A rental firm hires out six-axis welding robot arms to small metal shops for weeks at a time. The arms also load machines. They travel by truck, run two shifts in dust and spatter at 5 to 40 °C, and are often taught by beginners, who drive them into limits and fixtures. Between hires, the firm's own fitters must be able to replace damaged parts and restore the joint zeros with hand tools. An arm must hold its pose when power fails. It bolts to plinths and carries tools that the firm already owns. The control cabinet is a separate purchase.

| Need | Target or limit |
|---|---|
| Volume | 400 a year |
| Payload | 10 kg, centred up to 100 mm beyond the tool face and 50 mm off its axis |
| Reach, base axis to tool face | 1,500 mm |
| Repeatability | ±0.1 mm |
| Turn about the base | at least 300° |
| Joint speed | at least 150°/s for the first three, 220°/s for the wrist |
| Mass of the arm | at most 180 kg |
| Fixed base with its sockets | within 500 × 400 mm |
| Plinth | four M16 anchors on a 305 mm square |
| Tool face | ISO 9409-1-50-4-M6 |
| Wire feeder on the arm | 3 kg, four M6 on a 60 mm square |
| Supply | 220 V, three-phase |
| Joint positions kept without power | 3 months |
| Safety | ISO 10218-1 |
| Works cost of the arm | about 8,000 US dollars |

**Design reasoning**

**Five hundred newton metres at the shoulder**

The worst holding case is the arm stretched out level with a full tool. I set the shoulder 170 mm ahead of the base axis and 445 mm up, the lower arm at 630 mm, and the wrist centre 690 mm along a forearm whose line passes 90 mm above the elbow joint. The wrist centre then reaches 170 + 630 + √(690² + 90²) = 1,496 mm. The tool face lies 126 mm further on, so a torch pointing straight down still works at almost 1.5 m.

With estimated link masses, J2 holds (10 × 1.55 + 5 × 1.38 + 10 × 1.11 + 17 × 0.65 + 3 × 0.68 + 31 × 0.28) × 9.81, or about 540 Nm. These are payload, head, forearm, elbow, feeder and lower arm.

A parallel linkage with a balancer would relieve J2, but it adds links and bearings and takes away room behind the shoulder. A catalogue cycloidal reducer of 600 Nm carries the load directly, so the cost aim settles it: a plain serial arm.

| Axis | Holds, Nm | Drive rated, Nm | Reducer, Nm | Motor torque × ratio, Nm |
|---|---|---|---|---|
| J1 | inertia only | 480 | 490 | 4.8 × 130 = 620 |
| J2 | 540 | 580 | 600 | 5.7 × 121 = 690 |
| J3 | 180 | 210 | 245 | 2.4 × 111 = 265 |
| J4 | 25 | 51 | 51 | 1.27 × 110 = 140 |
| J5 | 25 | 33 | 33 | 0.64 × 80 = 51 |
| J6 | 5 | 13 | 21 | 0.32 × 60 = 19 |

The last column ignores losses. J1 swings roughly 80 kg·m² at full stretch, so its 480 Nm gives 6 rad/s² and reaches 190°/s in about 0.55 s. At rated joint speeds the fastest motor is J4's: 250 × 110 / 6 = 4,580 rpm, below its 5,000 rpm limit.

J2 has only 40 Nm to spare on these estimates, and each kilogram at the wrist costs 13 Nm. That decides the materials. The castings from the elbow outward are A356 aluminium. The lower arm swings close to J2, so it can be ductile iron. Its closed box narrows to 98 mm wide and 79 mm thick, with 7 mm walls and a second moment of about 2.6 × 10⁶ mm⁴. Taking that section all along, it sags about 0.16 mm under the stretched load; the same box in aluminium would sag 0.39 mm. Stress is no issue: even J2's peak of 1,500 Nm would put only 28 MPa into it, against a notched fatigue limit above 100 MPa.

The arm stands beside the forearm, its middle about 105 mm off the forearm's plane. An arm with two cheeks would avoid the twist, but it needs a second bearing in line at each joint. With the tool in line, the twist is only 45 × 9.81 × 0.105 = 46 Nm; even J1's peak of 1,200 Nm, all as twist, would put only 13 MPa of shear into the closed box. One side of each joint is then free for a motor on the axis. Sixteen M8 screws on a 116 mm circle join arm and reducer: at 29 kN each and a friction of 0.12 they hold 3.2 kNm, against J2's peak of 1.5 kNm.

**Leads through two turning joints**

A motor on the J1 axis would be simplest, but that is where the cables must rise. I use a hollow reducer and set the motor 105 mm aside, driving through gears of 21 and 84 teeth. A fixed sleeve with a 44 mm bore leads the cables through the grease. The gears come before the 32.5:1 reducer, so their 0.16 mm of play at 84 mm radius shrinks to 0.09 mm at 1.5 m. After the reducer it would be 2.9 mm.

J4 has the same problem on a smaller scale. A hollow strain-wave unit takes a sleeve with a 22 mm bore, and gears of 30 and 66 teeth bring in the motor from 72 mm away. A belt would need tensioning and a dry space; gears share the unit's grease.

The leads hang loose and greased where they twist, over 500 mm at J1 and 440 mm at J4. Clamps in halves close round the finished harness. From a junction box on the turret, conduit runs along the lower arm into the elbow, and a separate forearm harness plugs in there. A damaged wrist harness can be changed without touching J1.

For J5 and J6, motors at the elbow would need concentric shafts, which would fill the cable bore. Motors in the wrist fork weigh 1.75 kg and cost J2 about 20 Nm, and I accept that. J5 takes a belt to a strain-wave unit in one prong, with a 6908 bearing supporting the head in the other. J6's belt turns a cross shaft and stock mitre gears inside the head. J5 motion also turns J6, which the controller must cancel.

**What beginners will do to it**

Every motor has a brake. J1 to J3 have 12 mm polyurethane pads that meet solid stops at ±166.5° on J1, 123° forward and 73° back on J2, and 76° down and 86° up on J3. J1's peak of 1,200 Nm presses its pad with 1,200 / 0.1575 = 7.6 kN. With the turning couple of its overhang, each of the stop's two 8 mm dowels carries 6.4 kN, or 127 MPa in shear. The stop unbolts when it is bent.

J3 can't fold at will. At 90° down the wrist centre would lie 108 mm from J2, where shoulder and fork need 113 + 65 = 178 mm. I end the range at 75° down. At the other end, 85° up includes the straight arm at 82.6°.

A fitter restores zero with a 5 mm pin through paired holes on J1 to J3 and a 3 mm blade in paired notches on J4 to J6. The two big motors sit outside, with screwed plugs. J2's brake leaves with its motor, so the arm must be held first. The same four screws hold the motor's adapter, which has to stay seated. J3's brake leaves with its motor too, and a prop can slip. Both joints therefore take a 12 mm steel locking pin through the two links, pushed in from the motor's side. At J2 it passes a boss on the turret into the arm's stop lug, with the arm leaning back 30°; at J3 it passes a boss on the elbow into the stop block, with the forearm square to the arm. J2's 540 Nm puts 540 / 0.124 = 4.4 kN on the pin, which bends it to about 150 MPa over the 6 mm gap; the 5 mm zero pin would see some 2,100 MPa. J3's 180 Nm puts only 1.8 kN on its pin, over 3 mm. The stop block can shift 0.5 mm on its screws, so they get their final tightening with the elbow on and the pin in, or the holes may not line up. The pins belong in the fitters' box, beside the zero pin. A joint whose motor has died in another pose must be brought to its pin on a hoist.

**Castings for 400 a year**

Die-casting tools wouldn't pay back at this volume, and weldments would need jigs and stress relief for every link. Sand casting gives closed, cored shapes with cheap patterns. It asks for draft, 1.2° on most faces, and about 3 mm of stock where a face is machined.

The base is grey iron. Turret and lower arm have their reducer seats ground: the turret's J1 and J2 pairs each in one holding, the arm's two for parallelism. The elbow's J3 motor seat is bored in the same set-up as its reducer seat, because the motor carries the input gear directly. The forearm tube is turned at both ends, and both J5 seats in the fork are bored in line. The J1 and J4 gears are hobbed, case-hardened 16MnCr5; pulleys are 6061. Panels and motor plates are laser-cut. Motors, reducers, belts and bearings are catalogue items.

Assembly starts with the J1 reducer in the turret, which then goes onto the base; the sleeve enters from below. J1's motor and the J2 drive follow, then the lower arm, and the elbow complete with its J3 and J4 drives. The wrist is built on the bench and joins the forearm tube. The arm harness then enters with the rear panel, which also lets it come out while the robot stays on its anchors. The fork covers, rear lid and hood close last.

**Against the brief**

The model below still lacks the full-speed stops, the lifting frame and the tool flange's 63 mm step, and no arm goes out on hire before it has all three.

- Payload: not shown. J2 holds 540 of 580 Nm, but on estimated masses: the parts beyond it must be weighed and the sum repeated before release, and J2 needs a stronger drive if it fails. The tilting loads on the reducers' bearings, and motor heat in long, fast work at full stretch, are to be tested.
- Reach: met, 1,621 mm to the tool face with the wrist straight; 1,496 mm with the tool pointing down.
- Repeatability: to be tested. The J1 gears alone use 0.09 mm of the 0.2 mm band.
- Base turn: 330° as drawn. To be checked again once J1's longer buffers are chosen, since they may take no more than 15° at each end.
- Speed: met by gearing, at least 173°/s on J1 to J3 and 250°/s at the wrist.
- Mass: to be tested. I specify 150 kg; the link estimates add up to 160 kg, so the first arm gets weighed.
- Fixed base: met, 452 × 358 mm with its sockets.
- Plinth and feeder mount: met, to the given patterns.
- Tool face: screws and 31.5 mm pilot follow the standard, but the rim is 72 mm where it has 63. The flange needs a 63 mm step for tools that centre there, and J6's zero notch, which the step would cut away, has to move behind it. The tool face's dowel stands out 17 mm, so a tool without a hole that deep for it needs the dowel drawn.
- Supply: met, 220 V servos.
- Positions without power: to be tested. Two cells of about 1.6 Ah feed six encoders at 0.1 mA each, about seven months.
- Pose held when power fails, dust and spatter, repair with hand tools: to be tested on the first arm.
- Two shifts, 5 to 40 °C, travel by truck: not shown. Reducer and bearing life, motor heat at 40 °C and the lashing for the road have to be worked out.
- ISO 10218-1: not met until the stops can halt the arm at full load and speed, even if they bend; the rest is to be assessed together with the cabinet.
- Cost: not costed; quotes for 400 a year must be set against the 8,000 dollars. The serial layout, sand castings, catalogue drives and laser-cut plates serve it.

Some weak spots stay open. The pads cushion a slow overrun; a hit at full speed destroys stops. The links alone bring ½ × 80 × 3.32² = 440 J to J1's stop, and a motor still pushing at its peak adds 1,200 × 0.26 = 310 J over 15°, so J1 to J3 need longer, energy-absorbing buffers on stronger stops. J1 can give up 15° each way for them; J3's upper one must take its room from the stop block, whose locking hole may then have to move, or the arm no longer straightens. J4 to J6 have no hard stops and rely on the controller, whose limits must be safety-rated; otherwise J4, whose leads twist, needs a stop. With the arm folded and J2 more than 30° forward, the wrist can strike the turret, base or floor, so the controller must bar those poses, and the cabinet has to be chosen for that. The conduit loops at J2 and J3 flex more than I'd like over the joints' travel, and count as wearing parts; their lengths and clamps must be reworked for wider bends. Motor phases are unscreened beside screened encoder cables, which needs a test near a live torch. The lifting threads sit low on the turret, so a strap must steady the arm. If the strap slips, the arm tips over: a rigid lifting frame on those threads must carry the hook above the folded arm's centre of mass, and the load on the threads has to be worked out.

design.py (build123d, millimetres) builds the pieces and their assembly, and ends with product, the parts list, where each made piece names the folder of its shop programs. Its other words: bodies: what moves as one, the first standing still; joins: how the copies of a body hold; joints: a tree, each at 0 in the pose drawn; couples: gears, screws, belts and cables; order: each copy with the way it comes from, and how far; show: about six seconds of the product at work; stands: false if it is held, hung or bolted down; mounted: what a wall, door or bench holds; yearly: how many are made in a year; spec: the ratings, loads, sizes and flows of such a product; drives: what moves each axis; tools: tool points with their payload; harnesses: wires and cables with their ends, holds and runs, cut to length. Part 1 of 4:

FILE: design.py
"""Six-axis industrial robot, 10 kg payload, 1,500 mm reach."""
import math
from collections import defaultdict, namedtuple
from functools import cache

from build123d import *


# ---- Links, pose and ranges -------------------------------------------------------------------
SHOULDER_X, SHOULDER_Z = -170, 445
ARM_LENGTH, ELBOW_OFFSET, FOREARM_LENGTH, FLANGE_DROP = 630, 90, 690, 126
ARM_LEAN, ELBOW_BEND, WRIST_BEND, FLANGE_TURN = 30, -60, -60, 20
POSE = {"J1": 0, "J2": ARM_LEAN, "J3": ELBOW_BEND, "J4": 0, "J5": WRIST_BEND, "J6": FLANGE_TURN}
RANGE = {"J1": (-165, 165), "J2": (-120, 70), "J3": (-75, 85), "J4": (-180, 180), "J5": (-115, 115), "J6": (-360, 360)}

# ---- Shop sizes -------------------------------------------------------------------------------
DRAFT, STOCK, LEAD_IN, PLAY, RUN = 1.2, 3, 0.5, 0.02, 0.04  # PLAY and RUN come off a radius
PRESS, WIDE_SLIP = 0.02, 0.12  # on the diameter: dowels are so much tight, the forearm's spigots in their milled seats so much loose
PILOT_FIT, BEARING_FIT = 0.02, 0.01  # on the diameter: h7 pilots of motors and reducers in H7 seats; a bearing's one ring is so much tight, its other so much loose
ZERO_PIN, ZERO_BLADE, NOTCH_DEEP = 5, 3, 6  # an axis is at zero when a pin passes both its holes (J1 to J3), or a blade gauge drops into both its notches (J4 to J6)
PITCH = {3: 0.5, 4: 0.7, 5: 0.8, 6: 1, 8: 1.25, 10: 1.5}
TAP_DRILL = {3: 2.5, 4: 3.3, 5: 4.2, 6: 5, 8: 6.8, 10: 8.5}
CLEARANCE = {3: 3.4, 4: 4.5, 5: 5.5, 6: 6.6, 8: 9, 10: 11}
COUNTERBORE = {3: 6.5, 4: 8, 5: 10, 6: 11, 8: 15, 10: 18}
CAP_HEAD = {3: (5.5, 2.5), 4: (7, 3), 5: (8.5, 4), 6: (10, 5), 8: (13, 6), 10: (16, 8)}  # ISO 4762: head, key
BUTTON_HEAD = {3: (5.7, 2), 4: (7.6, 2.5), 5: (9.5, 3)}  # ISO 7380
FLAT_HEAD = {5: (11.2, 3)}  # ISO 10642
CORD, GROOVE_DEPTH, GROOVE_WIDTH = 2, 1.6, 2.7  # O-rings, ISO 3601

# ---- Drives -----------------------------------------------------------------------------------
Servo = namedtuple("Servo", "watts frame pilot pilot_high circle bolt flange shaft reach key key_length tail length cap grams")
SERVO = {
    "J1": Servo(1500, 110, 95, 5, 130, 8, 13, 19, 55, 6, 40, 6, 191, 36, 7200),
    "J2": Servo(1800, 110, 95, 5, 130, 8, 13, 19, 55, 6, 40, 6, 191, 36, 7600),
    "J3": Servo(750, 80, 70, 3, 90, 5, 8, 19, 35, 6, 25, 6, 140, 24, 2900),
    "J4": Servo(400, 60, 50, 3, 70, 4, 8, 14, 30, 5, 22, 5, 120, 22, 1500),
    "J5": Servo(200, 60, 50, 3, 70, 4, 8, 14, 30, 5, 22, 5, 98, 22, 1150),
    "J6": Servo(100, 40, 30, 2.5, 46, 3, 6, 8, 25, 3, 18, 3, 88, 18, 600),
}
GREASED_SHAFTS = ("J1", "J4")  # these motors' shafts stand in the gears' grease, and have the catalogue's oil seal in their flange
HUB_AT = {"J1": 10, "J2": 10, "J3": 8, "J4": 6, "J5": 7, "J6": 4.5}  # where each gear or pulley begins on its motor's keyed shaft
SET_SCREW, OUTPUT_RING, PASSAGE_D, PASSAGE_RING, SLEEVE_PLAY, GROMMET_SQUEEZE = (4, 5), 34, 6.6, 12, 0.2, 0.6
PLUG_THREAD, PLUG_KNEE, PLUG_TAIL, PLUG_INSERT = 23, 46, 36, 17  # M23 x 1 servo connectors
REDUCTION = {"J1": 32.5, "J2": 121, "J3": 111, "J4": 50, "J5": 50, "J6": 50}
KEY_RISE = {3: (1.2, 1.4), 5: (2, 2.3), 6: (2.5, 2.8)}  # DIN 6885: key and keyway above the shaft
KEYWAY_PLAY = 0.06  # DIN 6885 D10: a hub's keyway is so much over its nominal width, and the hub slides over the key
J1_MODULE, J1_TEETH, J4_MODULE, J4_TEETH, BACKLASH = 2, (21, 84), 1.5, (30, 66), 0.08
J1_CENTRES, J4_CENTRES = J1_MODULE * sum(J1_TEETH) / 2, J4_MODULE * sum(J4_TEETH) / 2
MITRE_MODULE, MITRE_TEETH, MITRE_FRONT, MITRE_BACK = 1.5, 20, 10.5, 25
BELT_PITCH, BELT_WIDTH, BELT_BACK, BELT_CORD = 5, 9, 1.7, 0.57  # HTD 5M
BELT_MOUTH, BELT_DEPTH, BELT_FLARE, BELT_ROOT_R, BELT_TIP_R = 3.35, 2.1, 6, 1.3, 0.5  # pulley groove, ISO 13050 H5M
J5_TEETH, J5_CENTRES, J6_TEETH, J6_CENTRES = (20, 32), 152.2, (20, 24), 100  # belts 435 and 310
WRIST_SHAFT, WRIST_KEY, WRIST_COLLAR = 10, 3, 14

# ---- Base -------------------------------------------------------------------------------------
FOOT, FOOT_CORNER, FOOT_UNDER, FOOT_TOP, PAD, PAD_TOP = 358, 35, 10, 23, 70, 27
ANCHORS, ANCHOR_D, FLOOR_DOWEL = 305, 18, 124
BASE_TOP, BASE_DECK, BASE_PILOT, BASE_LIP = 165, 140, 64, 176
J1_DRAIN_Y, J1_DRAIN_Z, J1_ZERO_X = 55, 152, 144
J1_DOWEL_X, J1_DOWEL_SLOT = 65, 7.5  # the pilot centres the reducer, and the dowel in its radial slot only clocks it
BASE_CONE = [(0, 20), (166, 20), (149, 31, 40), (114, 95, 140), (112, 163, 7), (91, 163), (90.5, BASE_LIP), (84, BASE_LIP), (83.5, BASE_TOP + STOCK), (0, BASE_TOP + STOCK)]
BASE_HOLLOW = [(0, 0), (140, 0), (138, 26, 20), (104, 93, 120), (103, 150, 6), (84, 150, 3), (82, BASE_DECK - STOCK, 2), (29, BASE_DECK - STOCK), (28, 175), (0, 175)]
BOX_END, BOX_HALF, BOX_TOP, BOX_WALL = 236, 70, 127, 8
POST_X, POST_TOP = (134, 178, 215), (222, 207)
POST_ROOF = 19  # the box's roof under the stop post
PANEL_Z, PANEL_T, GASKET_FREE, GASKET_T = 69, 4, 2, 1.6
REAR_PANEL, REAR_WINDOW = (104, 114), (72, 88)
SIDE_PANEL, SIDE_WINDOW, SIDE_X, SIDE_Z = (80, 92), (64, 68), 188, 74
SOCKET_CUTOUT, SOCKET_SCREWS, SOCKET_Y, SOCKET_BACK = (86, 35), (103, 32), 18, 14  # Han 16 B bulkhead housing
SIGNAL_AT, SIGNAL_D, SIGNAL_FLANGE, SIGNAL_SCREWS = (-22, 22), 27, 31, 25  # M27 flange socket
BOTTOM_D, BOTTOM_T, BOTTOM_Z, BOTTOM_CIRCLE, EARTH_Y = 304, 8, 12, 292, -51
BOARD, BOARD_SCREWS, BOARD_T, BOARD_Y, STANDOFF = (60, 30), 52, 1.6, 17, 10
CELL_D, CELL_LENGTH, CELL_Y, CELL_BRACKET, CELL_BRACKET_T, TIE_SPAN = 14.5, 33.5, -16, (60, 29), 2, 18

# ---- Turret -----------------------------------------------------------------------------------
RING_D, RING_UNDER, RING_CIRCLE, RING_SPIGOT, CARRIER_D = 216, 178, 200, 180, 160
TURRET_UNDER, MOTOR_PAD_Z, J1_MOTOR_BEARING = 226, 337, -72
J1_GEAR_Z, J1_GEAR_WIDTH, J1_GEAR_WEB, J1_GEAR_BORE, GEAR_ROOF = 266, 16, 8, 70, 288
THROAT_D, THROAT_HIGH = 178, 18  # the centre gear goes in through this bore above the reducer's seat
SLEEVE_D, SLEEVE_BORE, SLEEVE_TOP, J1_SEAL_Z = 50, 44, 343, 307
TURRET_DRUM = [(0, 220), (132, 220), (132, 238, 3), (118, 242, 4), (118, 300, 18), (0, 306)]
GEAR_ROOM = [(0, 200), (87, 200), (87, 251, 3), (109, 253, 5), (109, 292, 10), (50, 295, 4), (48, GEAR_ROOF - STOCK, 2), (29, GEAR_ROOF - STOCK), (29, 350), (0, 350)]
FIXTURE_HOLES = [(126, 0), (89, 89), (-89, 89)]  # hold the casting while it is milled
LUG_X, LUG_Z, LUG_END = 64, 241, 152
SHOULDER_R, CHEEK_NEAR, CHEEK_FAR, BOSS_R, BOSS_Y = 113, -18, 33, 92, -32
APRON = [(-259, 410, -12), (-251, 383, -54), (-228, 355, -72), (-196, 328, -78), (-160, 307, -78), (-120, 290, -73), (-78, 277, -66)]  # x, z, near edge
APRON_T, APRON_WEB = 16, [(-254, 408), (-249, 384), (-227, 357), (-212, 346, 3), (-200, 370), (-240, 412)]
CHEEK = [(-250, 385), (-226, 355), (-195, 329), (-160, 308), (-105, 286), (-30, 286), (-30, MOTOR_PAD_Z - 1), (-44, MOTOR_PAD_Z - 1, 10), (-64, 445), (-200, 445)]
CHEEK_Y, CHEEK_ROOT_R = (CHEEK_NEAR + 5, CHEEK_FAR - 6), 18  # the cheek's back runs into the junction box's pad, with this fillet on both sides
ADAPTER_D, ADAPTER_SPIGOT, J2_MOTOR_Y = 168, 100, -38
Cycloid = namedtuple("Cycloid", "spigot flange circle output start seat top end face")
J2_UNIT = Cycloid(156, 190, 172, 136, -6, 8, 28, 50, 58)
J3_UNIT = Cycloid(112, 140, 126, 96, 0, 24, 42, 54, 64)
Pad = namedtuple("Pad", "long wide thick screws")
BUFFERS = {"Buffer": Pad(40, 26, 12, (-8, 8)), "Shoulder buffer": Pad(26, 24, 12, (0,)), "Small buffer": Pad(26, 18, 12, (-6, 6))}
OVERRUN = {"J1": 1.5, "J2": 3, "J3": 1}  # degrees from the end of the range to the buffer
J1_STOP_NOSE, J1_STOP_HALF, J1_STOP_HIGH, J1_BUFFER_X, J1_BUFFER_Z = 178, 12, 36, -157.5, 208
J1_STOP_FOOT, J1_STOP_SCREWS, J1_STOP_DOWELS = (110, 132, 38), [(-121.5, -16), (-121.5, 16)], [(-117, -30), (-117, 30)]  # foot: two radii and half its width
STRIKER_ANGLE, STRIKER_HALF, STRIKER_TIP, J2_BUFFER_R, J2_BUFFER_Y = -19, 20, 144, 126, 49
STOP_LUG, STOP_LUG_Y = [(0, 112.5), (0, 142), (33, 117, 8), (33, 99)], (-4, 63)  # from the cast face of the buffer's seat, and from J2
J2_ZERO, J3_ZERO = (100, 104), (120, 81)  # angle and radius of the zero pins
LOCK_PIN, LOCK_WALL = 12, 7  # a pin through both links holds J2 or J3 while its motor, and so its brake, is out
J2_LOCK_LEAN, J2_LOCK = 30, (-7, 124)  # where J2 is locked, and the pin's place in the arm's striker
J3_LOCK, J3_LOCK_Y = (102, 30), 40  # J3 is locked at 0: the pin's radius and angle in the J3 stop, and the end of the elbow's boss
CONDUIT_D, BUNDLE_D = 22, 16
Clamp = namedtuple("Clamp", "long wide high span screw bore")
CLAMPS = {"Harness clamp": Clamp(42, 30, 33, 26, 40, BUNDLE_D), "Conduit clamp": Clamp(50, 30, 36, 33, 45, CONDUIT_D)}  # DIN 3015-1, groups 2 and 3
TURRET_CLAMP, TURRET_CLAMP_LEAN = (5, 146, 288), 25
Angle = namedtuple("Angle", "t foot high wide flag clamp")  # flag: the two sides of the wide end that carries the clamp
ANGLES = {"Harness bracket": Angle(6, 42, 76, 40, (-20, 74), 52), "Panel bracket": Angle(4, 41, 115, 28, (-14, 34), 12)}
JUNCTION_X, JUNCTION_Y, JUNCTION_CORNER, JUNCTION_HIGH, JUNCTION_WALL, JUNCTION_FOOT = (-34, 88), (-42, 47), 24, 136, 5, 8
JUNCTION_FEET, JUNCTION_LID = [(-19, 32), (73, 32), (26, -28)], [(-4, 37), (58, 37), (58, -32), (4, -32)]
Gland = namedtuple("Gland", "thread flats cap high bore")
GLANDS = {"Power gland": Gland(16, 19, 21.2, 25, 10), "Encoder gland": Gland(12, 15, 16.7, 22, 4.3)}

# ---- Lower arm --------------------------------------------------------------------------------
HUB_NEAR, ARM_NEAR, ARM_PARTING, ARM_FAR, ARM_WALL = 38, 66, 104, 145, 7
ARM_ROWS = [(40, 94), (95, 77), (150, 64), (205, 57), (260, 54), (315, 52), (370, 51), (425, 50), (480, 49), (535, 49), (590, 51)]  # along, half width
LOWER_HUB = [(0, 52), (74, 52, 2), (76, 60, 3), (101, 60, 5), (102, HUB_NEAR), (111, HUB_NEAR, 2), (113, ARM_PARTING), (112, 114, 20), (92, 148, 5), (0, 148)]
UPPER_HUB = [(0, 57), (75, 57, 2), (77, ARM_PARTING), (75, 148, 10), (0, 148)]
LOWER_HOLLOW = [(0, 85), (68, 85, 2), (74, 72, 5), (104, 72, 8), (104, 112, 15), (87, 140, 3), (78, 140, 2), (78, 160), (0, 160)]
UPPER_HOLLOW = [(0, 87), (48, 87, 2), (52, 74, 4), (68, 74, 6), (67, 140, 5), (56, 140, 2), (56, 160), (0, 160)]
LOWER_WEB, UPPER_WEB, ARM_CLAMPS, ARM_CLAMP_X, ARM_CLAMP_Y = (55, 82), (60, 84), (235, 355), 16, 146
ARM_COVERS, ARM_COVER_Y, ARM_COVER_T = {"Shoulder cover": (0, 180, 6), "Arm cover": (ARM_LENGTH, 136, 4)}, ARM_CLAMP_Y, 2  # along the arm, diameter, screws
ARM_LUGS, ARM_LUG = (ARM_ROWS[4], ARM_ROWS[9]), (24, 14)  # clamping lugs on both flanks, milled off afterwards: where, width and height
J3_STOP_R, J3_STOP_ARC, J3_STOP_SCREWS, J3_STOP_Y = (88, 116), (-9, 47), (3, 19), (43, 63)

# ---- Elbow ------------------------------------------------------------------------------------
ELBOW_FRONT, ELBOW_REAR, ELBOW_HALF, ELBOW_UNDER, ELBOW_TOP, ELBOW_CROWN, ELBOW_WALL = -128, 32, 55, 27, 202, 28, 6
RIBS_X, RIB_TOP, RIB_HALF = (-80, -20), 209, 47
BARREL_R, BARREL_FAR, LOBE, LOBE_R = 83, 50, (-100, 85), 31
HOOD_SEAT, HOOD_TOP, HOOD_EDGE, HOOD_WALL, LIP_D, LIP_HIGH = -85, -195, 20, 4.5, 156, 14
HOOD_SCREWS, PILLAR, PILLAR_LENGTH = (245, 325), (49, 49), 75
J3_MOTOR_Y, WIRE_PORT, GLAND = -20, (-84, 80), (-4, 58, 112)
PORT_D, PORT_T, PORT_BORES, POST_S, POST_Z = 32, 7, [(11.5, -4.5, -4.5), (9, 5, 5)], 102, 117
J3_LUG_R, J3_LUG_Y, J3_LUG_TOP = (62, 118), (42, 57), 93  # the two lugs that meet the J3 buffers: root and tip, the milled band, top of the rear one
J3_LUG_CUT, J3_LUG_CUT_R = (12, 40, 3.5), 105.5  # the mill's room in front of each lug, and its middle from J3
J3_LUG_BACKS = {-1: [(-118, 40, 4), (-45, 40, 4)], 1: [(74, J3_LUG_TOP, 3), (24, J3_LUG_TOP, 3), (24, 55, 3)]}
LID_UNDER, LID_T, LID_STEP = 81, 8, (-8, J3_LUG_TOP + 3)  # the far half of the lid's lower edge steps over the rear lug
LID_SCREWS = [(y, z) for y, under in ((-49, LID_UNDER), (49, LID_STEP[1])) for z in (under + 9, 165)]
COLLAR_D, COLLAR_S, COLLAR_SPIGOT = 140, (166, 209), 108  # S: along the forearm from J3
J4_MOTOR_S, J4_WALL_S, J4_GEAR_S, J4_SEAT_S, J4_TOP_S, J4_FACE_S = 106, 119, (126, 136), 178, 194, 211
J4_BOSS, J4_GASKET_T, J4_PINION_ROOM = 60, 0.5, 39
J4_FLANGE, J4_SPIGOT, J4_OUTPUT, J4_INPUT, J4_SLEEVE = 110, 80, 85, 38, 28  # size 25 hollow unit
HOSE_BRACKET = [(86, -24, 3), (150, -30, 10), (181, -24, 5), (180, -11, 5), (146, -4, 4), (146, 10, 4), (160, 14, 5), (158, 27, 5), (112, 58, 6), (82, 44, 4), (86, 20)]
HOSE_GUIDE = [(88, 22, 3), (122, 22, 6), (126, 44, 10), (113, 69, 25), (58, 93, 30), (38, 80, 2), (74, 52, 60)]
HOSE_SCREWS, GUIDE_SCREWS, HOSE_T = [(96, -12), (96, 10)], [(108, 50), (96, 33)], 6

# ---- Forearm and wrist ------------------------------------------------------------------------
DISC_D, DISC_S, BELL_R, BELL_S, BELL_SEAT, NECK_R, TUBE_FLANGE, TUBE_END, TUBE_PILOT = 126, (209.5, 221), 69, 210, 242, 47, 461, 468, 56
BELL_CIRCLE, BELL_POCKET = 112, 36
GROMMET_S, GROMMET_BORE = (442, 456), 9
FORK_R, FORK_TAIL, FORK_TAIL_R, FORK_NEAR, FORK_FAR, FORK_GAP, FORK_WALL = 65, 145, 59, -82, 70, 42, 7
FORK_PARTING, NECK_X = 0, FOREARM_LENGTH - TUBE_END
FORK_SLOT = [(-90, -90), (150, -90), (85, -47, 20), (73, -22, 20), (73, 22, 20), (85, 47, 20), (150, 90), (-90, 90)]
FORK_ROOM = [(78.5, -21, 8), (89, -42, 14), (104, -52, 14), (165, -49, 25), (194, -22, 20), (194, 22, 20), (165, 49, 25), (104, 52, 14), (89, 42, 14), (78.5, 21, 8)]
NEAR_FLOOR, FAR_FLOOR, SUPPORT_Y, MOTOR_PLATE_T, PLATE_SCREW_Z, BELT_TAKE_UP = -52, 48, (43, 55), 4, 39, 3
J5_PLATE_SCREWS, J6_PLATE_SCREWS = (124, 152), (90, 112)
COVER_HIGH, COVER_EDGE, COVER_WALL, COVER_INSET, COVER_STOCK = 13, 10, 3.5, 5.5, 4
COVER_SCREWS = [(0, FORK_R - COVER_INSET), (COVER_INSET - FORK_R, 0), (0, COVER_INSET - FORK_R),
                (FORK_TAIL, COVER_INSET - FORK_TAIL_R), (FORK_TAIL + FORK_TAIL_R - COVER_INSET, 0), (FORK_TAIL, FORK_TAIL_R - COVER_INSET)]
HEAD_R, HEAD_HALF, HEAD_UNDER, HEAD_PLATE, HEAD_PLATE_T = 58, 40, -64, (104, 78), 12
J5_FLANGE, J5_SPIGOT, J5_OUTPUT, J5_FACE_Y, HEAD_WEB_Y, HEAD_BORE = 93, 72, 54, -37, -27, 42  # size 20 unit
SUPPORT_D, SUPPORT_SEAT, CROSS_COLLAR, CROSS_SEAL_Y, RETAINER_Y = 60, 32, (33, 47), 42, SUPPORT_Y[1] + 0.5
CROSS_END_PLAY = 0.1  # the bearing at the mitre gear takes its thrust, and the one at the pulley stands so far off its shoulder
J5_PULLEY_Y, J5_BELT_Y, J6_BELT_Y = -68, -72, 63
J6_FLANGE, J6_SPIGOT, J6_OUTPUT, J6_SEAT, J6_RING_T, J6_FACE = 80, 60, 50, HEAD_UNDER - HEAD_PLATE_T, 9, -94
TOOL_D, TOOL_TOP, TOOL_PIN = (77, 72), -90, 17
TOOL_CIRCLE, TOOL_PILOT, TOOL_PILOT_DEPTH = 50, 31.5, 20  # ISO 9409-1-50-4-M6
BEARINGS = {"6812": (60, 78, 10), "6908": (40, 62, 12), "6000": (10, 26, 8)}
SEALS = {"J1 sleeve seal": (50, 65, 8), "J2 input seal": (30, 47, 7), "J3 input seal": (30, 72, 10), "J4 sleeve seal": (28, 40, 7), "J4 output seal": (85, 110, 8), "Cross shaft seal": (14, 22, 7)}

# ---- Frames of the links ----------------------------------------------------------------------
HOME = Location()
SHOULDER = Pos(SHOULDER_X, 0, SHOULDER_Z)
ARM = SHOULDER * Rot(0, ARM_LEAN, 0)
ARM_END = ARM * Pos(0, 0, ARM_LENGTH)
ELBOW = ARM_END * Rot(0, ELBOW_BEND, 0)
FOREARM = ELBOW * Pos(0, 0, ELBOW_OFFSET) * Rot(0, -90, 0)  # z runs toward the wrist
WRIST = ELBOW * Pos(-FOREARM_LENGTH, 0, ELBOW_OFFSET)
HEAD = WRIST * Rot(0, 90 + WRIST_BEND, 0)
TOOL = HEAD * Rot(0, 0, FLANGE_TURN)


# ---- Sketch and feature helpers ---------------------------------------------------------------
def up(z, x=0, y=0):
    return Pos(x, y, z)


def down(z, x=0, y=0):
    return Pos(x, y, z) * Rot(180, 0, 0)


def near(y, x=0, z=0):
    """A face that looks toward -y; its sketch axes are x and z."""
    return Pos(x, y, z) * Rot(90, 0, 0)


def far(y, x=0, z=0):
    """A face that looks toward +y; its sketch axes are x and -z."""
    return Pos(x, y, z) * Rot(-90, 0, 0)


def rear(x, y=0, z=0):
    """A face that looks toward +x; its sketch axes are y and z."""
    return Location(Plane((x, y, z), (0, 1, 0), (1, 0, 0)))


def front(x, y=0, z=0):
    return Location(Plane((x, y, z), (0, -1, 0), (-1, 0, 0)))


def polar(r, angle):
    return r * math.cos(math.radians(angle)), r * math.sin(math.radians(angle))


def circle_of(count, d, start=0):
    return [polar(d / 2, start + 360 * k / count) for k in range(count)]


def grid(w, h):
    return [(-w / 2, -h / 2), (w / 2, -h / 2), (w / 2, h / 2), (-w / 2, h / 2)]


def pair(span):
    return [(-span / 2, 0), (span / 2, 0)]


def oblong(x0, x1, y0, y1, r=0):
    return [(x0, y0, r), (x1, y0, r), (x1, y1, r), (x0, y1, r)]


def centred(w, h, r=0, x=0, y=0):
    return oblong(x - w / 2, x + w / 2, y - h / 2, y + h / 2, r)


def spot(place, x=0, y=0, z=0):
    return (place * Pos(x, y, z)).position


def way(place, x=0, y=0, z=1):
    return (spot(place, x, y, z) - place.position).normalized()


def outline(corners):
    """A face from corners (x, y) or (x, y, radius)."""
    points, ends = [Vector(*c[:2]) for c in corners], []
    for k, (corner, p) in enumerate(zip(corners, points)):
        if len(corner) < 3 or not corner[2]:
            ends.append((p, None, p))
            continue
        a, b = (points[k - 1] - p).normalized(), (points[(k + 1) % len(points)] - p).normalized()
        half, r = math.acos(a.dot(b)) / 2, corner[2]
        ends.append((p + a * (r / math.tan(half)), p + (a + b).normalized() * (r / math.sin(half) - r), p + b * (r / math.tan(half))))
    edges = []
    for (start, middle, end), following in zip(ends, ends[1:] + ends[:1]):
        if middle is not None:
            edges.append(Edge.make_three_point_arc(start, middle, end))
        if (following[0] - end).length > 1e-5:
            edges.append(Edge.make_line(end, following[0]))
    face = Face(Wire(edges))
    return face if face.normal_at().Z > 0 else outline(corners[::-1])


def teardrop(r0, centre, r1):
    """The face round a circle at the origin and a second one at centre."""
    c = Vector(*centre)
    turn, open_by = math.degrees(math.atan2(c.Y, c.X)), math.degrees(math.acos((r0 - r1) / c.length))
    a = [Vector(*polar(r0, turn + t)) for t in (open_by, 180, -open_by)]
    b = [c + Vector(*polar(r1, turn + t)) for t in (-open_by, 0, open_by)]
    return Face(Wire([Edge.make_three_point_arc(*a), Edge.make_line(a[2], b[0]), Edge.make_three_point_arc(*b), Edge.make_line(b[2], a[0])]))


def disc(d, x=0, y=0):
    return Face(Wire.make_circle(d / 2, Plane((x, y, 0))))


def prism(sketch, high, at=HOME, taper=0, edge=0):
    """A sketch extruded from the face at, with draft, and a radius round its end."""
    face = outline(sketch) if isinstance(sketch, list) else sketch
    if high < 0:
        return at * prism(face, -high, HOME, taper, edge).mirror(Plane.XY)
    with BuildPart() as feature:
        extrude(face, high, taper=taper)
        if edge:
            fillet(feature.edges().group_by(Axis.Z)[-1], edge)
    return at * feature.part.solid()


def turned(profile, at=HOME):
    """A profile of corners (radius, z) revolved about z."""
    return at * Solid.revolve(Plane.XZ * outline(profile), 360, Axis.Z)


def rod(d, z0, z1, at=HOME):
    return at * Solid.make_cylinder(d / 2, abs(z1 - z0), Plane.XY.offset(min(z0, z1)))


def drafted(sketch, y0, y1, parting=0, edges=(0, 0)):
    """A sketch in x and z, drawn both ways from the parting plane with draft."""
    halves = [prism(sketch, parting - y, near(parting), DRAFT, r) for y, r in zip((y0, y1), edges) if y != parting]
    return halves[0].fuse(*halves[1:]) if halves[1:] else halves[0]


def lens(half, y0, y1, parting, r):
    """The section of a cast beam: widest at the parting, with round corners."""
    lean0, lean1 = (abs(y - parting) * math.tan(math.radians(1.5)) for y in (y0, y1))
    return outline([(half, parting), (half - lean1, y1, r), (lean1 - half, y1, r), (-half, parting), (lean0 - half, y0, r), (half - lean0, y0, r)])


def broken(profile, c=LEAD_IN):
    """A turned profile, listed anticlockwise, with a lead-in chamfer on each outside corner."""
    points, result = [Vector(*p) for p in profile], []
    for k, p in enumerate(points):
        a, b = points[k - 1] - p, points[(k + 1) % len(points)] - p
        if p.X > 0 and b.normalized().cross(a.normalized()).Z > 0.9 and min(a.length, b.length) > 2.2 * c:
            result += [tuple(p + a.normalized() * c)[:2], tuple(p + b.normalized() * c)[:2]]
        else:
            result.append((p.X, p.Y))
    return result


def cut(*solids):
    add(list(solids), mode=Mode.SUBTRACT)


def blended(body, other, r):
    """Two cast bodies joined, with a fillet in the inside corners where they meet."""
    joined = body.fuse(other)
    seams = [e for e in joined.edges() if body.shell().distance_to(e @ 0.4) < 1e-3 and other.shell().distance_to(e @ 0.4) < 1e-3]
    return joined.solid().fillet(r, seams).solid()


# ---- Machined features, and the copies and screws that they serve -----------------------------
Hole = namedtuple("Hole", "at kind d depth thread pitch", defaults=(0, 0))  # at: the mouth, z pointing out
Seat = namedtuple("Seat", "at d high hole fit island", defaults=(0, False, 0))  # at: the floor
Flat = namedtuple("Flat", "at corners high")
COPIES, HOLES, CUTS, BODIES, SETS, JOINS = defaultdict(list), defaultdict(list), defaultdict(list), defaultdict(list), {}, []


def put(piece, body, place):
    COPIES[piece].append(place)
    BODIES[body].append(f"{piece}-{len(COPIES[piece])}")
    return BODIES[body][-1]


def body_of(piece):
    return next(body for body, members in BODIES.items() if piece + "-1" in members)


def fit(piece, place, into, join="press"):
    JOINS.append([put(piece, body_of(into), place), into + "-1", join])
    return JOINS[-1][0]


def hole(piece, at, *sizes):
    HOLES[piece].append(Hole(COPIES[piece][0].inverse() * at, *sizes))


def tap(piece, at, d, engaged):
    thread = math.ceil(engaged + 1.5 * PITCH[d])
    hole(piece, at, "tap", d, thread + math.ceil(2.5 * PITCH[d]), thread, PITCH[d])


def bolt(name, at, spots, d, length, grip, through, into, sink=0, head="Screw", body=None, washer=0):
    """A set of screws. at: the joint face, z toward the heads; grip: from there to the heads."""
    body, screws, washers = body or body_of(into), [], []
    for x, y in spots:
        if washer:
            washers.append(put(f"Washer M{d}", body, at * up(grip - washer, x, y)))
        screws.append(put(f"{head} M{d}x{length}", body, at * up(grip, x, y)))
        for piece in through:
            hole(piece, at * up(grip, x, y), "drill", CLEARANCE[d], grip + 0.5)
        if sink:
            hole(through[0], at * up(grip + sink, x, y), "sink", COUNTERBORE[d], sink)
        if into:
            tap(into, at * up(0, x, y), d, length - grip)
    SETS[name] = (washers, screws, way(at), length + sink + 4)


def dowel(at, xy, d, length, pressed, located, slot=0):
    """A pin that clocks a joint: half in the piece below the face at, half in the piece above, in a hole or in a slot along x."""
    face, deep, wide = at * up(0, *xy), length / 2 + 1, d + 0.02
    hole(pressed, face, "ream", d - PRESS, deep)
    if slot:
        CUTS[located].append(Flat(COPIES[located][0].inverse() * face * down(deep), centred(slot, wide, wide / 2), deep))
    else:
        hole(located, face * down(0), "ream", wide, deep)
    return fit(f"Dowel {d}x{length}", face * up(-length / 2), pressed)


O_RINGS, GROOVES, HUBS, HALVES = {}, {}, {}, {}


def o_ring(name, body, at, bore):
    O_RINGS[name] = round(bore, 1)
    put(name, body, at)


def spigot_ring(name, body, at, seat):
    o_ring(name, body, at, seat - 2 * GROOVE_DEPTH)


def grooved(piece, z, seat):
    """A groove round a turned piece, with the O-ring that seals it in its seat."""
    GROOVES[piece] = (seat - 2 * GROOVE_DEPTH, z)
    spigot_ring(f"{piece} ring", body_of(piece), COPIES[piece][0] * up(z), seat)


def grease_plug(name, piece, at, deep, spot_face=0):
    if spot_face:
        hole(piece, at * up(spot_face), "sink", 15, spot_face)
    hole(piece, at, "tap", 10, deep, 8, 1)
    SETS[name] = ([], [put("Grease plug", body_of(piece), at)], way(at), 12)


def drain_plug(name, piece, at, deep):
    """A taper plug, which seals in its thread. It is taken out while grease is pumped in at the other port."""
    hole(piece, at * up(1), "tap", 10, deep, 10, 1)
    SETS[name] = ([], [put("Drain plug", body_of(piece), at * up(2))], way(at), 12)


def passage(piece, face, deep):
    """A grease way that crosses a joint face, with its O-ring."""
    hole(piece, face, "drill", PASSAGE_D, deep)
    hole(piece, face, "sink", PASSAGE_RING + 2 * CORD + 0.5, GROOVE_DEPTH)
    o_ring("Passage ring", body_of(piece), face * up(-GROOVE_DEPTH / 2), PASSAGE_RING)


def zero_notch(piece, at, long=10):
    CUTS[piece].append(Flat(at * up(-NOTCH_DEEP), centred(long, ZERO_BLADE, ZERO_BLADE / 2), NOTCH_DEEP))


def servo_sockets(axis):
    """Mouths of the power and the encoder socket, z pointing out."""
    m = SERVO[axis]
    if m.frame == 110:
        return rear(74, 0, -96) * Rot(0, 0, 90), rear(52, 0, m.cap / 2 - m.length) * Rot(0, 0, 90)
    return tuple(rear(4, side * (m.frame / 2 - 7), m.cap / 2 - m.length) * Rot(0, 0, 90) for side in (1, -1))


def servo(axis, body, at, gasket=0):
    for part in ("motor", "brake", "encoder"):
        put(f"{axis} {part}", body, at)
    put(f"{axis} rotor", f"{axis} rotor", at)
    return at * down(gasket), circle_of(4, SERVO[axis].circle, 45), SERVO[axis].bolt


END_WASHERS = {3: (12, 1), 4: (14, 1), 5: (20, 1.5), 6: (24, 2)}  # DIN 9021 and DIN 440 series


def end_screw(name, at, d, length, gap, shaft, head="Screw"):
    """Screw and washer that keep a hub on its shaft. at: the shaft's end; gap: how far the hub stands past it."""
    bolt(name, at, [(0, 0)], d, length, gap + END_WASHERS[d][1], [], shaft, head=head)
    SETS[name][0].append(put(f"End washer M{d}", body_of(shaft), at * up(gap)))


def motor_hub(piece, at, hub, along, length):
    """A pinion or pulley lies against the washer on its motor shaft's end; one set screw bears on the key and one on the shaft."""
    axis, (d, long) = piece[:2], SET_SCREW
    m = SERVO[axis]
    put(piece, f"{axis} rotor", at * up(HUB_AT[axis]))
    end_screw(piece, at * up(m.reach), m.tail, length, 0, f"{axis} rotor")
    for turn, r in ((0, m.shaft / 2 + KEY_RISE[m.key][0]), (90, (m.shaft - PLAY) / 2)):
        radial = at * Rot(0, 0, turn) * rear(0, 0, HUB_AT[axis] + along)
        wall = (hub - m.shaft) / 2 + 1
        hole(piece, radial * up(hub / 2), "tap", d, wall + 1.2, wall, PITCH[d])
        SETS[f"{piece} {turn}"] = ([], [put(f"Set screw M{d}x{long}", f"{axis} rotor", radial * up(r + long))], way(radial), 10)
    HUBS[piece] = hub


def clamp(name, piece, body, at, into):
    c, first = CLAMPS[piece], not COPIES[piece]
    HALVES[name] = [(put(piece, body, place), at) for place in (at, at * down(c.high))]
    bolt(name, at, pair(c.span), 6, c.screw, c.high, [piece] * first, into, body=body)
    return at * up(c.high / 2)


def clamp_seat(bracket):
    a = ANGLES[bracket]
    return rear(a.t, a.clamp, a.high - CLAMPS["Harness clamp"].wide / 2)


def buffer(name, piece, at, into):
    b, first = BUFFERS[piece], not COPIES[piece]
    put(piece, body_of(into), at)
    bolt(name, at, [(x, 0) for x in b.screws], 4, 10, 3, [piece] * first, into, sink=(b.thick - 3) * first, head="Button screw")
    SETS[name] = (*SETS[name][:3], b.thick + 12)


# Base
REAR_FACE = rear(BOX_END, 0, PANEL_Z)
SIDE_FACE = far(BOX_HALF, SIDE_X, SIDE_Z) * Rot(0, 0, 180)
SOCKET_FACE, SIGNAL_FACE = REAR_FACE * up(GASKET_T + PANEL_T, SOCKET_Y) * Rot(0, 0, 90), REAR_FACE * up(GASKET_T + PANEL_T, *SIGNAL_AT)
BOARD_FACE, CELL_FACE = (SIDE_FACE * up(GASKET_T + PANEL_T - STANDOFF, 0, y) * Rot(0, 180, 0) for y in (BOARD_Y, CELL_Y))
put("Base", "base", HOME)
for turn in range(0, 360, 90):
    corner = oblong(FOOT / 2 - PAD - 1, FOOT / 2 + 16, FOOT / 2 - PAD - 1, FOOT / 2 + 16, 17)
    CUTS["Base"].append(Flat(down(0) * Rot(0, 0, turn), corner, STOCK))
CUTS["Base"].append(Flat(down(FOOT_TOP), oblong(-FOOT / 2 - 22, 1 - FOOT / 2, -56, 56, 11), FOOT_TOP - FOOT_UNDER))  # where the gate was
CUTS["Base"] += [Seat(down(BASE_DECK), 170, STOCK, 56), Seat(up(BASE_TOP), CARRIER_D + 5, STOCK, 54), Seat(up(BASE_TOP - 7), BASE_PILOT, 7, 54, True)]
for xy in grid(ANCHORS, ANCHORS):
    hole("Base", down(0, *xy), "drill", ANCHOR_D, PAD_TOP + 1)
for side in (-1, 1):
    hole("Base", down(0, side * FLOOR_DOWEL, -side * FLOOR_DOWEL), "ream", 10, PAD_TOP + 1)
for name, face, spots in (("Rear", REAR_FACE, grid(88, 94) + pair(88)), ("Side", SIDE_FACE, grid(60, 80))):
    put(f"{name} gasket", "base", face)
    put(f"{name} panel", "base", face * up(GASKET_T))
    bolt(f"{name} panel", face, spots, 4, 10, GASKET_T + PANEL_T, [f"{name} panel", f"{name} gasket"], "Base")
put("Base socket", "base", SOCKET_FACE)
bolt("socket", SOCKET_FACE, grid(*SOCKET_SCREWS), 4, 8, 4, ["Base socket"], "Rear panel")
for xy in grid(*SOCKET_SCREWS):
    hole("Rear gasket", SOCKET_FACE * up(GASKET_FREE - GASKET_T - PANEL_T, *xy), "drill", CLEARANCE[4], GASKET_FREE + 0.5)
put("Encoder socket", "base", SIGNAL_FACE)
bolt("encoder socket", SIGNAL_FACE, grid(SIGNAL_SCREWS, SIGNAL_SCREWS), 3, 8, 4, ["Encoder socket"], "Rear panel")
put("Battery board", "base", BOARD_FACE)
put("Battery bracket", "base", CELL_FACE)
for name, face, t in (("Battery board", BOARD_FACE, BOARD_T), ("Battery bracket", CELL_FACE, CELL_BRACKET_T)):
    for x, y in pair(BOARD_SCREWS):
        fit("Standoff", face * up(-STANDOFF, x, y), "Side panel")  # self-clinching; its knurled head is left off
        hole("Side panel", face * down(-STANDOFF, x, y), "ream", 4.2 - PRESS, PANEL_T + 1)
        hole(name, face * up(t, x, y), "drill", 3.2, t + 0.5)
    bolt(name, face, pair(BOARD_SCREWS), 3, 8, t, [], None, body="base")
for side in (-1, 1):
    put("Battery", "base", CELL_FACE * rear(-CELL_LENGTH / 2, side * CELL_D / 2, CELL_BRACKET_T + CELL_D / 2))
    tie = fit("Battery tie", CELL_FACE * rear(side * TIE_SPAN / 2), "Battery bracket", "tie")
    JOINS += [[tie, "Battery-1", "tie"], [tie, "Battery-2", "tie"]]
put("Base cover", "base", down(BOTTOM_Z))
CUTS["Base"].append(Seat(down(BOTTOM_Z), BOTTOM_D + 2, BOTTOM_Z - FOOT_UNDER, 270))
bolt("base cover", down(BOTTOM_Z), circle_of(6, BOTTOM_CIRCLE, 30), 5, 16, BOTTOM_T, ["Base cover"], "Base", head="Button screw")
PANEL_BRACKET = REAR_FACE * down(GASKET_T, -20, -39.5) * Rot(0, 0, -90)  # the harness comes out with the rear panel, while the robot stays on its anchors
put("Panel bracket", "base", PANEL_BRACKET)
bolt("panel bracket", PANEL_BRACKET * down(0), [(18, 0), (33, 0)], 5, 10, PANEL_T, ["Rear panel"], "Panel bracket")
BASE_CLAMP = clamp("base clamp", "Harness clamp", "base", PANEL_BRACKET * clamp_seat("Panel bracket"), "Panel bracket")
EARTH = far(EARTH_Y, SIDE_X, SIDE_Z)  # a bare boss that faces the side window
bolt("earth", EARTH, [(0, 0)], 4, 8, 0.8, [], "Base", washer=0.8)
SETS["earth"] = (*SETS["earth"][:3], 2 * BOX_HALF)

# J1
J1_MOTOR = down(MOTOR_PAD_Z, *polar(J1_CENTRES, J1_MOTOR_BEARING))
J1_MESH = Rot(0, 0, 180 - J1_MOTOR_BEARING)  # a pinion tooth points at the axis
J1_GEAR = up(J1_GEAR_Z) * Rot(0, 0, J1_MOTOR_BEARING + 180 / J1_TEETH[1])
J1_PINION_LENGTH = MOTOR_PAD_Z - HUB_AT["J1"] - J1_GEAR_Z + 1
J1_PILOT_DEPTH = SERVO["J1"].pilot_high + GROOVE_DEPTH
put("J1 reducer carrier", "base", HOME)
put("J1 sleeve", "base", HOME)
put("Turret", "turret", HOME)
put("J1 reducer case", "turret", HOME)
put("J1 reducer input", "J1 input", HOME)
put("J1 centre gear", "J1 input", J1_GEAR)
spigot_ring("J1 case ring", "turret", up(TURRET_UNDER + 4), RING_SPIGOT)
bolt("J1 carrier", down(BASE_TOP), circle_of(8, 130, 22.5), 10, 40, BASE_TOP - BASE_DECK, ["Base"], "J1 reducer carrier")
J1_DOWEL = dowel(down(BASE_TOP), (J1_DOWEL_X, 0), 6, 16, "J1 reducer carrier", "Base", J1_DOWEL_SLOT)
bolt("J1 sleeve", down(BASE_DECK), circle_of(4, 72), 5, 12, 5, ["J1 sleeve"], "Base")
bolt("J1 case", down(TURRET_UNDER), [p for p in circle_of(16, RING_CIRCLE) if abs(p[0]) > 1], 8, 60, TURRET_UNDER - RING_UNDER, ["J1 reducer case"], "Turret")
bolt("J1 gear", J1_GEAR, circle_of(6, 88), 5, 16, J1_GEAR_WEB, ["J1 centre gear"], "J1 reducer input")
put("J1 bearing outer", "turret", up(GEAR_ROOF))  # floats in its seat
fit("J1 bearing inner", up(GEAR_ROOF), "J1 reducer input")
fit("J1 sleeve seal", down(J1_SEAL_Z), "Turret")
bolt("J1 motor", *servo("J1", "turret", J1_MOTOR), 25, SERVO["J1"].flange, ["J1 motor"], "Turret")
grooved("J1 sleeve", 180, SLEEVE_D + SLEEVE_PLAY)
o_ring("J1 motor ring", "turret", J1_MOTOR * up(J1_PILOT_DEPTH - GROOVE_DEPTH / 2), SERVO["J1"].pilot - 5)
COPIES["J1 rotor"][0] = J1_MOTOR * J1_MESH
motor_hub("J1 pinion", J1_MOTOR * J1_MESH, 34, 15, 16)
grease_plug("J1 plug", "Turret", near(J1_MOTOR.position.Y - 42, J1_MOTOR.position.X, 279), 18, 3)
hole("J1 reducer carrier", down(BASE_TOP, 0, J1_DRAIN_Y), "drill", PASSAGE_D, 80)  # old grease leaves through the carrier and the base's deck
passage("Base", up(BASE_TOP, 0, J1_DRAIN_Y), BASE_TOP - J1_DRAIN_Z)
drain_plug("J1 outlet", "Base", far(112, 0, J1_DRAIN_Z), 62)
hole("Turret", down(TURRET_UNDER, J1_ZERO_X), "ream", ZERO_PIN, 16)
hole("Base", up(POST_TOP[0], J1_ZERO_X), "ream", ZERO_PIN, 12)
put("J1 stop", "turret", down(TURRET_UNDER))
bolt("J1 stop", down(TURRET_UNDER), J1_STOP_SCREWS, 10, 50, J1_STOP_HIGH, ["J1 stop"], None, body="turret")
for xy in J1_STOP_SCREWS:  # tapped right through the flange
    tap("Turret", down(TURRET_UNDER, *xy), 10, 17)
STOP_DOWELS = [dowel(down(TURRET_UNDER), xy, 8, 20, "Turret", "J1 stop") for xy in J1_STOP_DOWELS]  # these take the blow in shear
buffer("J1 near buffer", "Buffer", near(-J1_STOP_HALF, J1_BUFFER_X, J1_BUFFER_Z), "J1 stop")

buffer("J1 far buffer", "Buffer", far(J1_STOP_HALF, J1_BUFFER_X, J1_BUFFER_Z), "J1 stop")
TOP_BRACKET = up(MOTOR_PAD_Z, 55, -20) * Rot(0, 0, 90)  # holds the harness over the J1 sleeve
put("Harness bracket", "turret", TOP_BRACKET)
bolt("harness bracket", TOP_BRACKET, [(32, -12), (32, 12)], 5, 16, ANGLES["Harness bracket"].t, ["Harness bracket"], "Turret")
TOP_CLAMP = clamp("top clamp", "Harness clamp", "turret", TOP_BRACKET * clamp_seat("Harness bracket"), "Harness bracket")

# The junction box roofs the J1 sleeve and its seal; every lead leaves it through a gland
JUNCTION = up(MOTOR_PAD_Z)
REAR_WALL = JUNCTION * rear(JUNCTION_X[1]) * Rot(-DRAFT, 0, 0)
CORNER_WALL = JUNCTION * up(0, JUNCTION_X[0] + JUNCTION_CORNER / 2, JUNCTION_Y[0] + JUNCTION_CORNER / 2) * Rot(0, 0, -135) * rear(0) * Rot(-DRAFT, 0, 0)
OUTLETS = {"J1 power": REAR_WALL * up(0, -23, 86), "J1 encoder": REAR_WALL * up(0, -23, 114), "J2 power": CORNER_WALL * up(0, 0, 93), "J2 encoder": CORNER_WALL * up(0, 0, 118)}
TRUNK_OUTLET = REAR_WALL * up(0, 15, 106)
put("Junction box", "turret", JUNCTION)
put("Junction lid", "turret", JUNCTION * up(JUNCTION_HIGH))
bolt("junction box", JUNCTION, JUNCTION_FEET, 5, 16, JUNCTION_FOOT, ["Junction box"], "Turret")
SETS["junction box"] = (*SETS["junction box"][:3], JUNCTION_HIGH + 20)
bolt("junction lid", JUNCTION * up(JUNCTION_HIGH), JUNCTION_LID, 4, 10, 2, ["Junction lid"], "Junction box", head="Button screw")
CUTS["Junction box"] += [Flat(face, centred(190, 140, 26, sum(JUNCTION_X) / 2), STOCK) for face in (down(0), up(JUNCTION_HIGH))]
for lead, at in OUTLETS.items():
    gland = f"{lead[3:].title()} gland"
    put(gland, "turret", at)
    hole("Junction box", at, "tap", GLANDS[gland].thread, 11, 8.5, 1.5)
put("Conduit gland", "turret", TRUNK_OUTLET)
hole("Junction box", TRUNK_OUTLET, "drill", 24, 8)
bolt("trunk gland", TRUNK_OUTLET, circle_of(4, 44, 45), 4, 10, 4, ["Conduit gland"], "Junction box")
SIDE_PAD = Pos(*TURRET_CLAMP) * Rot(0, TURRET_CLAMP_LEAN, 0)
SIDE_CLAMP = clamp("side clamp", "Conduit clamp", "turret", SIDE_PAD * far(0) * Rot(0, 0, 90), "Turret")
for xy in FIXTURE_HOLES:
    hole("Turret", down(TURRET_UNDER, *xy), "drill", CLEARANCE[6], 17)
for x in (-LUG_X, LUG_X):
    tap("Turret", near(-LUG_END, x, LUG_Z), 8, 12)
    tap("Turret", far(LUG_END, x, LUG_Z), 8, 12)

# J2
J2 = SHOULDER * far(0)
J2_MOTOR = J2 * up(J2_MOTOR_Y) * Rot(0, 0, 90)
STRIKER = Rot(0, STRIKER_ANGLE, 0)  # the lug on the arm's hub, which meets a padded lug of the turret at each end of J2's travel
J2_STOPS = {side: SHOULDER * Rot(0, end + side * OVERRUN["J2"], 0) * STRIKER for side, end in zip((-1, 1), RANGE["J2"])}
J2_BUFFER_SEAT = STRIKER_HALF + BUFFERS["Shoulder buffer"].thick
put("Lower arm", "arm", ARM)
put("J2 reducer case", "turret", J2)
put("J2 reducer output", "arm", J2)
put("J2 input gear", "J2 rotor", J2_MOTOR * up(HUB_AT["J2"]))
put("J2 motor adapter", "turret", J2)
spigot_ring("J2 case ring", "turret", J2 * up(J2_UNIT.seat - 7), J2_UNIT.spigot)
fit("J2 input seal", J2 * up(-23), "J2 motor adapter")
bolt("J2 case", J2 * up(J2_UNIT.seat), circle_of(16, J2_UNIT.circle, 11.25), 8, 30, J2_UNIT.top - J2_UNIT.seat, ["J2 reducer case"], "Turret")
bolt("J2 output", ARM * far(J2_UNIT.face), circle_of(16, 116), 8, 35, LOWER_WEB[1] - J2_UNIT.face, ["Lower arm"], "J2 reducer output")
J2_DOWEL = dowel(ARM * far(J2_UNIT.face), (42, 0), 6, 16, "J2 reducer output", "Lower arm")
face, spots, d = servo("J2", "turret", J2_MOTOR)
bolt("J2 motor", face * up(J2_MOTOR_Y - BOSS_Y), spots, d, 30, SERVO["J2"].flange + BOSS_Y - J2_MOTOR_Y, ["J2 motor", "J2 motor adapter"], "Turret")
bolt("J2 gear", J2_MOTOR * up(SERVO["J2"].reach), [(0, 0)], 6, 40, 29, ["J2 input gear"], "J2 rotor")
for at, turns in ((J1_MOTOR, (20, 55)), (J2_MOTOR, (75, 60))):  # how each elbow plug is swung
    for plug, socket, turn in zip(("Power plug", "Encoder plug"), servo_sockets("J1"), turns):
        put(plug, "turret", at * socket * Rot(0, 0, turn))
grease_plug("J2 plug", "J2 motor adapter", SHOULDER * near(J2_MOTOR_Y, 0, 72), 12)
passage("Turret", SHOULDER * near(BOSS_Y, 0, 72), 24)
o_ring("Output ring", "arm", J2 * up(J2_UNIT.face + GROOVE_DEPTH / 2), OUTPUT_RING)
grooved("J2 motor adapter", BOSS_Y + 7, ADAPTER_SPIGOT)
grease_plug("J2 outlet", "Lower arm", ARM * far(LOWER_WEB[1]), 26)
hole("Turret", up(328, -209, -8) * Rot(0, -145, 0) * up(2), "drill", 4, 8)
hole("Lower arm", ARM * STRIKER * near(HUB_NEAR, 6, 127), "drill", 5, 10)
for side, at in J2_STOPS.items():
    buffer(f"J2 buffer {side}", "Shoulder buffer", at * (front if side > 0 else rear)(side * J2_BUFFER_SEAT, J2_BUFFER_Y, J2_BUFFER_R), "Turret")
    CUTS["Turret"].append(Flat(at * far(CHEEK_FAR + 1, side * (J2_BUFFER_SEAT - 12), J2_BUFFER_R), centred(24, 54, 11), STOP_LUG_Y[1] - CHEEK_FAR))
hole("Turret", SHOULDER * Rot(0, J2_ZERO[0], 0) * far(CHEEK_FAR, 0, J2_ZERO[1]), "ream", ZERO_PIN, CHEEK_FAR - CHEEK_NEAR + 1)
hole("Lower arm", ARM * Rot(0, J2_ZERO[0], 0) * near(HUB_NEAR, 0, J2_ZERO[1]), "ream", ZERO_PIN, 12)
J2_LOCKED = SHOULDER * Rot(0, J2_LOCK_LEAN, 0) * STRIKER
hole("Turret", J2_LOCKED * far(CHEEK_FAR - 1, *J2_LOCK), "ream", LOCK_PIN, 44)
hole("Lower arm", ARM * STRIKER * near(HUB_NEAR, *J2_LOCK), "ream", LOCK_PIN, 25)
J1_SEATS = [Seat(down(TURRET_UNDER + 9), RING_SPIGOT, 9, 170, True), Seat(down(GEAR_ROOF + 10.5), BEARINGS["6812"][1] + BEARING_FIT, 13.5, 56, True)]  # each pair is ground in one holding
J2_SEATS = [Seat(SHOULDER * near(-6), ADAPTER_SPIGOT, -6 - BOSS_Y, ADAPTER_SPIGOT - 8, True), Seat(J2 * up(-10), J2_UNIT.spigot, J2_UNIT.seat + 10, ADAPTER_SPIGOT - 8, True)]
CUTS["Turret"] += [
    Seat(down(TURRET_UNDER), 270, 9, 170), *J1_SEATS, Seat(J1_SEATS[0].at * up(-THROAT_HIGH), THROAT_D, THROAT_HIGH, J1_SEATS[0].hole),
    Flat(up(MOTOR_PAD_Z), oblong(JUNCTION_X[0] - 1, 116, -188, 82, 32), 6), Seat(J1_MOTOR * down(J1_PILOT_DEPTH), SERVO["J1"].pilot, J1_PILOT_DEPTH, 52, True), Seat(down(J1_SEAL_Z), SEALS["J1 sleeve seal"][1], 9, 56, True),
    Seat(SHOULDER * near(BOSS_Y), 2 * BOSS_R + 1, STOCK, J2_SEATS[0].hole),
    Seat(J2 * up(CHEEK_FAR), 2 * SHOULDER_R + 1, STOCK, 182), Seat(J2 * up(J2_UNIT.seat), J2_UNIT.flange + 1, CHEEK_FAR - J2_UNIT.seat, 148),
    *J2_SEATS, Flat(SIDE_PAD * far(0), centred(44, 66, 11), STOCK)]

# J3
J3 = ELBOW * far(0)
J3_MOTOR = J3 * up(J3_MOTOR_Y) * Rot(0, 0, -135)
J3_STOP = ARM_END * near(J3_STOP_Y[1]) * Rot(0, 0, -90)  # x runs down the arm
J3_STOPS = {side: Rot(0, 180 - arc - end - side * OVERRUN["J3"], 0) * Pos(-side * BUFFERS["Small buffer"].thick, 0, 0)
            for side, arc, end in zip((-1, 1), J3_STOP_ARC, RANGE["J3"])}  # in the elbow: where each buffer's face lands flat on its lug
put("Elbow", "elbow", ELBOW)
put("J3 reducer case", "elbow", J3)
put("J3 reducer output", "arm", J3)
put("J3 input gear", "J3 rotor", J3_MOTOR * up(HUB_AT["J3"]))
spigot_ring("J3 case ring", "elbow", J3 * up(J3_UNIT.seat - 7), J3_UNIT.spigot)
fit("J3 input seal", J3 * up(-12), "Elbow")
bolt("J3 case", J3 * up(J3_UNIT.seat), circle_of(12, J3_UNIT.circle, 15), 6, 30, J3_UNIT.top - J3_UNIT.seat, ["J3 reducer case"], "Elbow")
bolt("J3 output", ARM_END * far(J3_UNIT.face), circle_of(12, 78, 15), 8, 30, UPPER_WEB[1] - J3_UNIT.face, ["Lower arm"], "J3 reducer output")
J3_DOWEL = dowel(ARM_END * far(J3_UNIT.face), (26, 0), 6, 16, "J3 reducer output", "Lower arm")
bolt("J3 motor", *servo("J3", "elbow", J3_MOTOR), 16, SERVO["J3"].flange, ["J3 motor"], "Elbow")
bolt("J3 gear", J3_MOTOR * up(SERVO["J3"].reach), [(0, 0)], 6, 40, 29, ["J3 input gear"], "J3 rotor")
o_ring("Output ring", "arm", J3 * up(J3_UNIT.face + GROOVE_DEPTH / 2), OUTPUT_RING)
grease_plug("J3 plug", "Lower arm", ARM_END * far(UPPER_WEB[1]), 22)
drain_plug("J3 outlet", "Elbow", ELBOW * near(-3) * Rot(0, 0, 228) * rear(BARREL_R + 3), 37)
hole("Lower arm", ARM_END * Rot(0, J3_ZERO[0], 0) * near(UPPER_WEB[0] + 1, 0, J3_ZERO[1]), "ream", ZERO_PIN, ARM_PARTING - UPPER_WEB[0] + 1)
hole("Elbow", ELBOW * Rot(0, J3_ZERO[0], 0) * far(BARREL_FAR, 0, J3_ZERO[1]), "ream", ZERO_PIN, 12)
put("J3 stop", "arm", J3_STOP)
bolt("J3 stop", J3_STOP, [polar(sum(J3_STOP_R) / 2, a) for a in J3_STOP_SCREWS], 8, 20, 10, ["J3 stop"], "Lower arm", sink=10)
buffer("J3 front buffer", "Small buffer", J3_STOP * Rot(0, 0, J3_STOP_ARC[0]) * near(0, sum(J3_STOP_R) / 2, 10), "J3 stop")
buffer("J3 rear buffer", "Small buffer", J3_STOP * Rot(0, 0, J3_STOP_ARC[1]) * far(0, sum(J3_STOP_R) / 2, 10), "J3 stop")
hole("J3 stop", J3_STOP * up(J3_STOP_Y[1] - J3_STOP_Y[0], *polar(*J3_LOCK)), "ream", LOCK_PIN, J3_STOP_Y[1] - J3_STOP_Y[0] + 1)
hole("Elbow", ELBOW * Rot(0, 180 - J3_LOCK[1], 0) * far(J3_LOCK_Y, 0, J3_LOCK[0]), "ream", LOCK_PIN, J3_LOCK_Y + 1)
for side, at in J3_STOPS.items():
    CUTS["Elbow"].append(Flat(at * far(J3_LUG_Y[0], side * J3_LUG_CUT[0] / 2, J3_LUG_CUT_R), centred(*J3_LUG_CUT), J3_LUG_Y[1] - J3_LUG_Y[0]))
LOW_CLAMP, HIGH_CLAMP = (clamp(name, "Conduit clamp", "arm", ARM * far(ARM_CLAMP_Y, ARM_CLAMP_X, z), "Lower arm") for name, z in zip(("low clamp", "high clamp"), ARM_CLAMPS))
for name, (z, d, count) in ARM_COVERS.items():
    put(name, "arm", ARM * far(ARM_COVER_Y, 0, z))
    bolt(name, ARM * far(ARM_COVER_Y, 0, z), circle_of(count, d - 12), 4, 8, ARM_COVER_T, [name], "Lower arm", head="Button screw")
CUTS["Lower arm"] += [
    Seat(near(LOWER_WEB[0]), 154, STOCK), Seat(near(UPPER_WEB[0], 0, ARM_LENGTH), 154, STOCK),
    Seat(near(J2_UNIT.face), J2_UNIT.output, J2_UNIT.face - LOWER_WEB[0], 0, True), Seat(near(J3_UNIT.face, 0, ARM_LENGTH), J3_UNIT.output, J3_UNIT.face - UPPER_WEB[0], 0, True),
    *[Seat(near(unit.face + GROOVE_DEPTH, 0, z), OUTPUT_RING + 2 * CORD + 0.5, GROOVE_DEPTH) for unit, z in ((J2_UNIT, 0), (J3_UNIT, ARM_LENGTH))],
    Flat(near(J3_STOP_Y[1], 0, ARM_LENGTH), oblong(-50, 58, -136, -74, 11), 3.5),
    Seat(far(LOWER_WEB[1]), 142, STOCK), Seat(far(UPPER_WEB[1], 0, ARM_LENGTH), 102, STOCK),
    *[Flat(far(ARM_CLAMP_Y, ARM_CLAMP_X, z), centred(76, 44, 11), STOCK) for z in ARM_CLAMPS],
    *[Seat(far(ARM_COVER_Y, 0, z), d + 9, LOWER_HUB[-1][1] - ARM_COVER_Y, d - 26) for z, d, _ in ARM_COVERS.values()],
    *[Flat(near(ARM_PARTING + 1, side * (half + 24), z), centred(50, ARM_LUG[0] + 24, 11), 30) for z, half in ARM_LUGS for side in (-1, 1)],
    *[Flat(face(y, 0, ARM_LENGTH + 87), centred(48, 24, 11), 48) for face, y in ((near, ARM_PARTING + 1), (far, ARM_PARTING))]]  # where the gate was: from both sides, which leaves no step

# Elbow covers and fittings
HOOD = ELBOW * near(HOOD_SEAT)
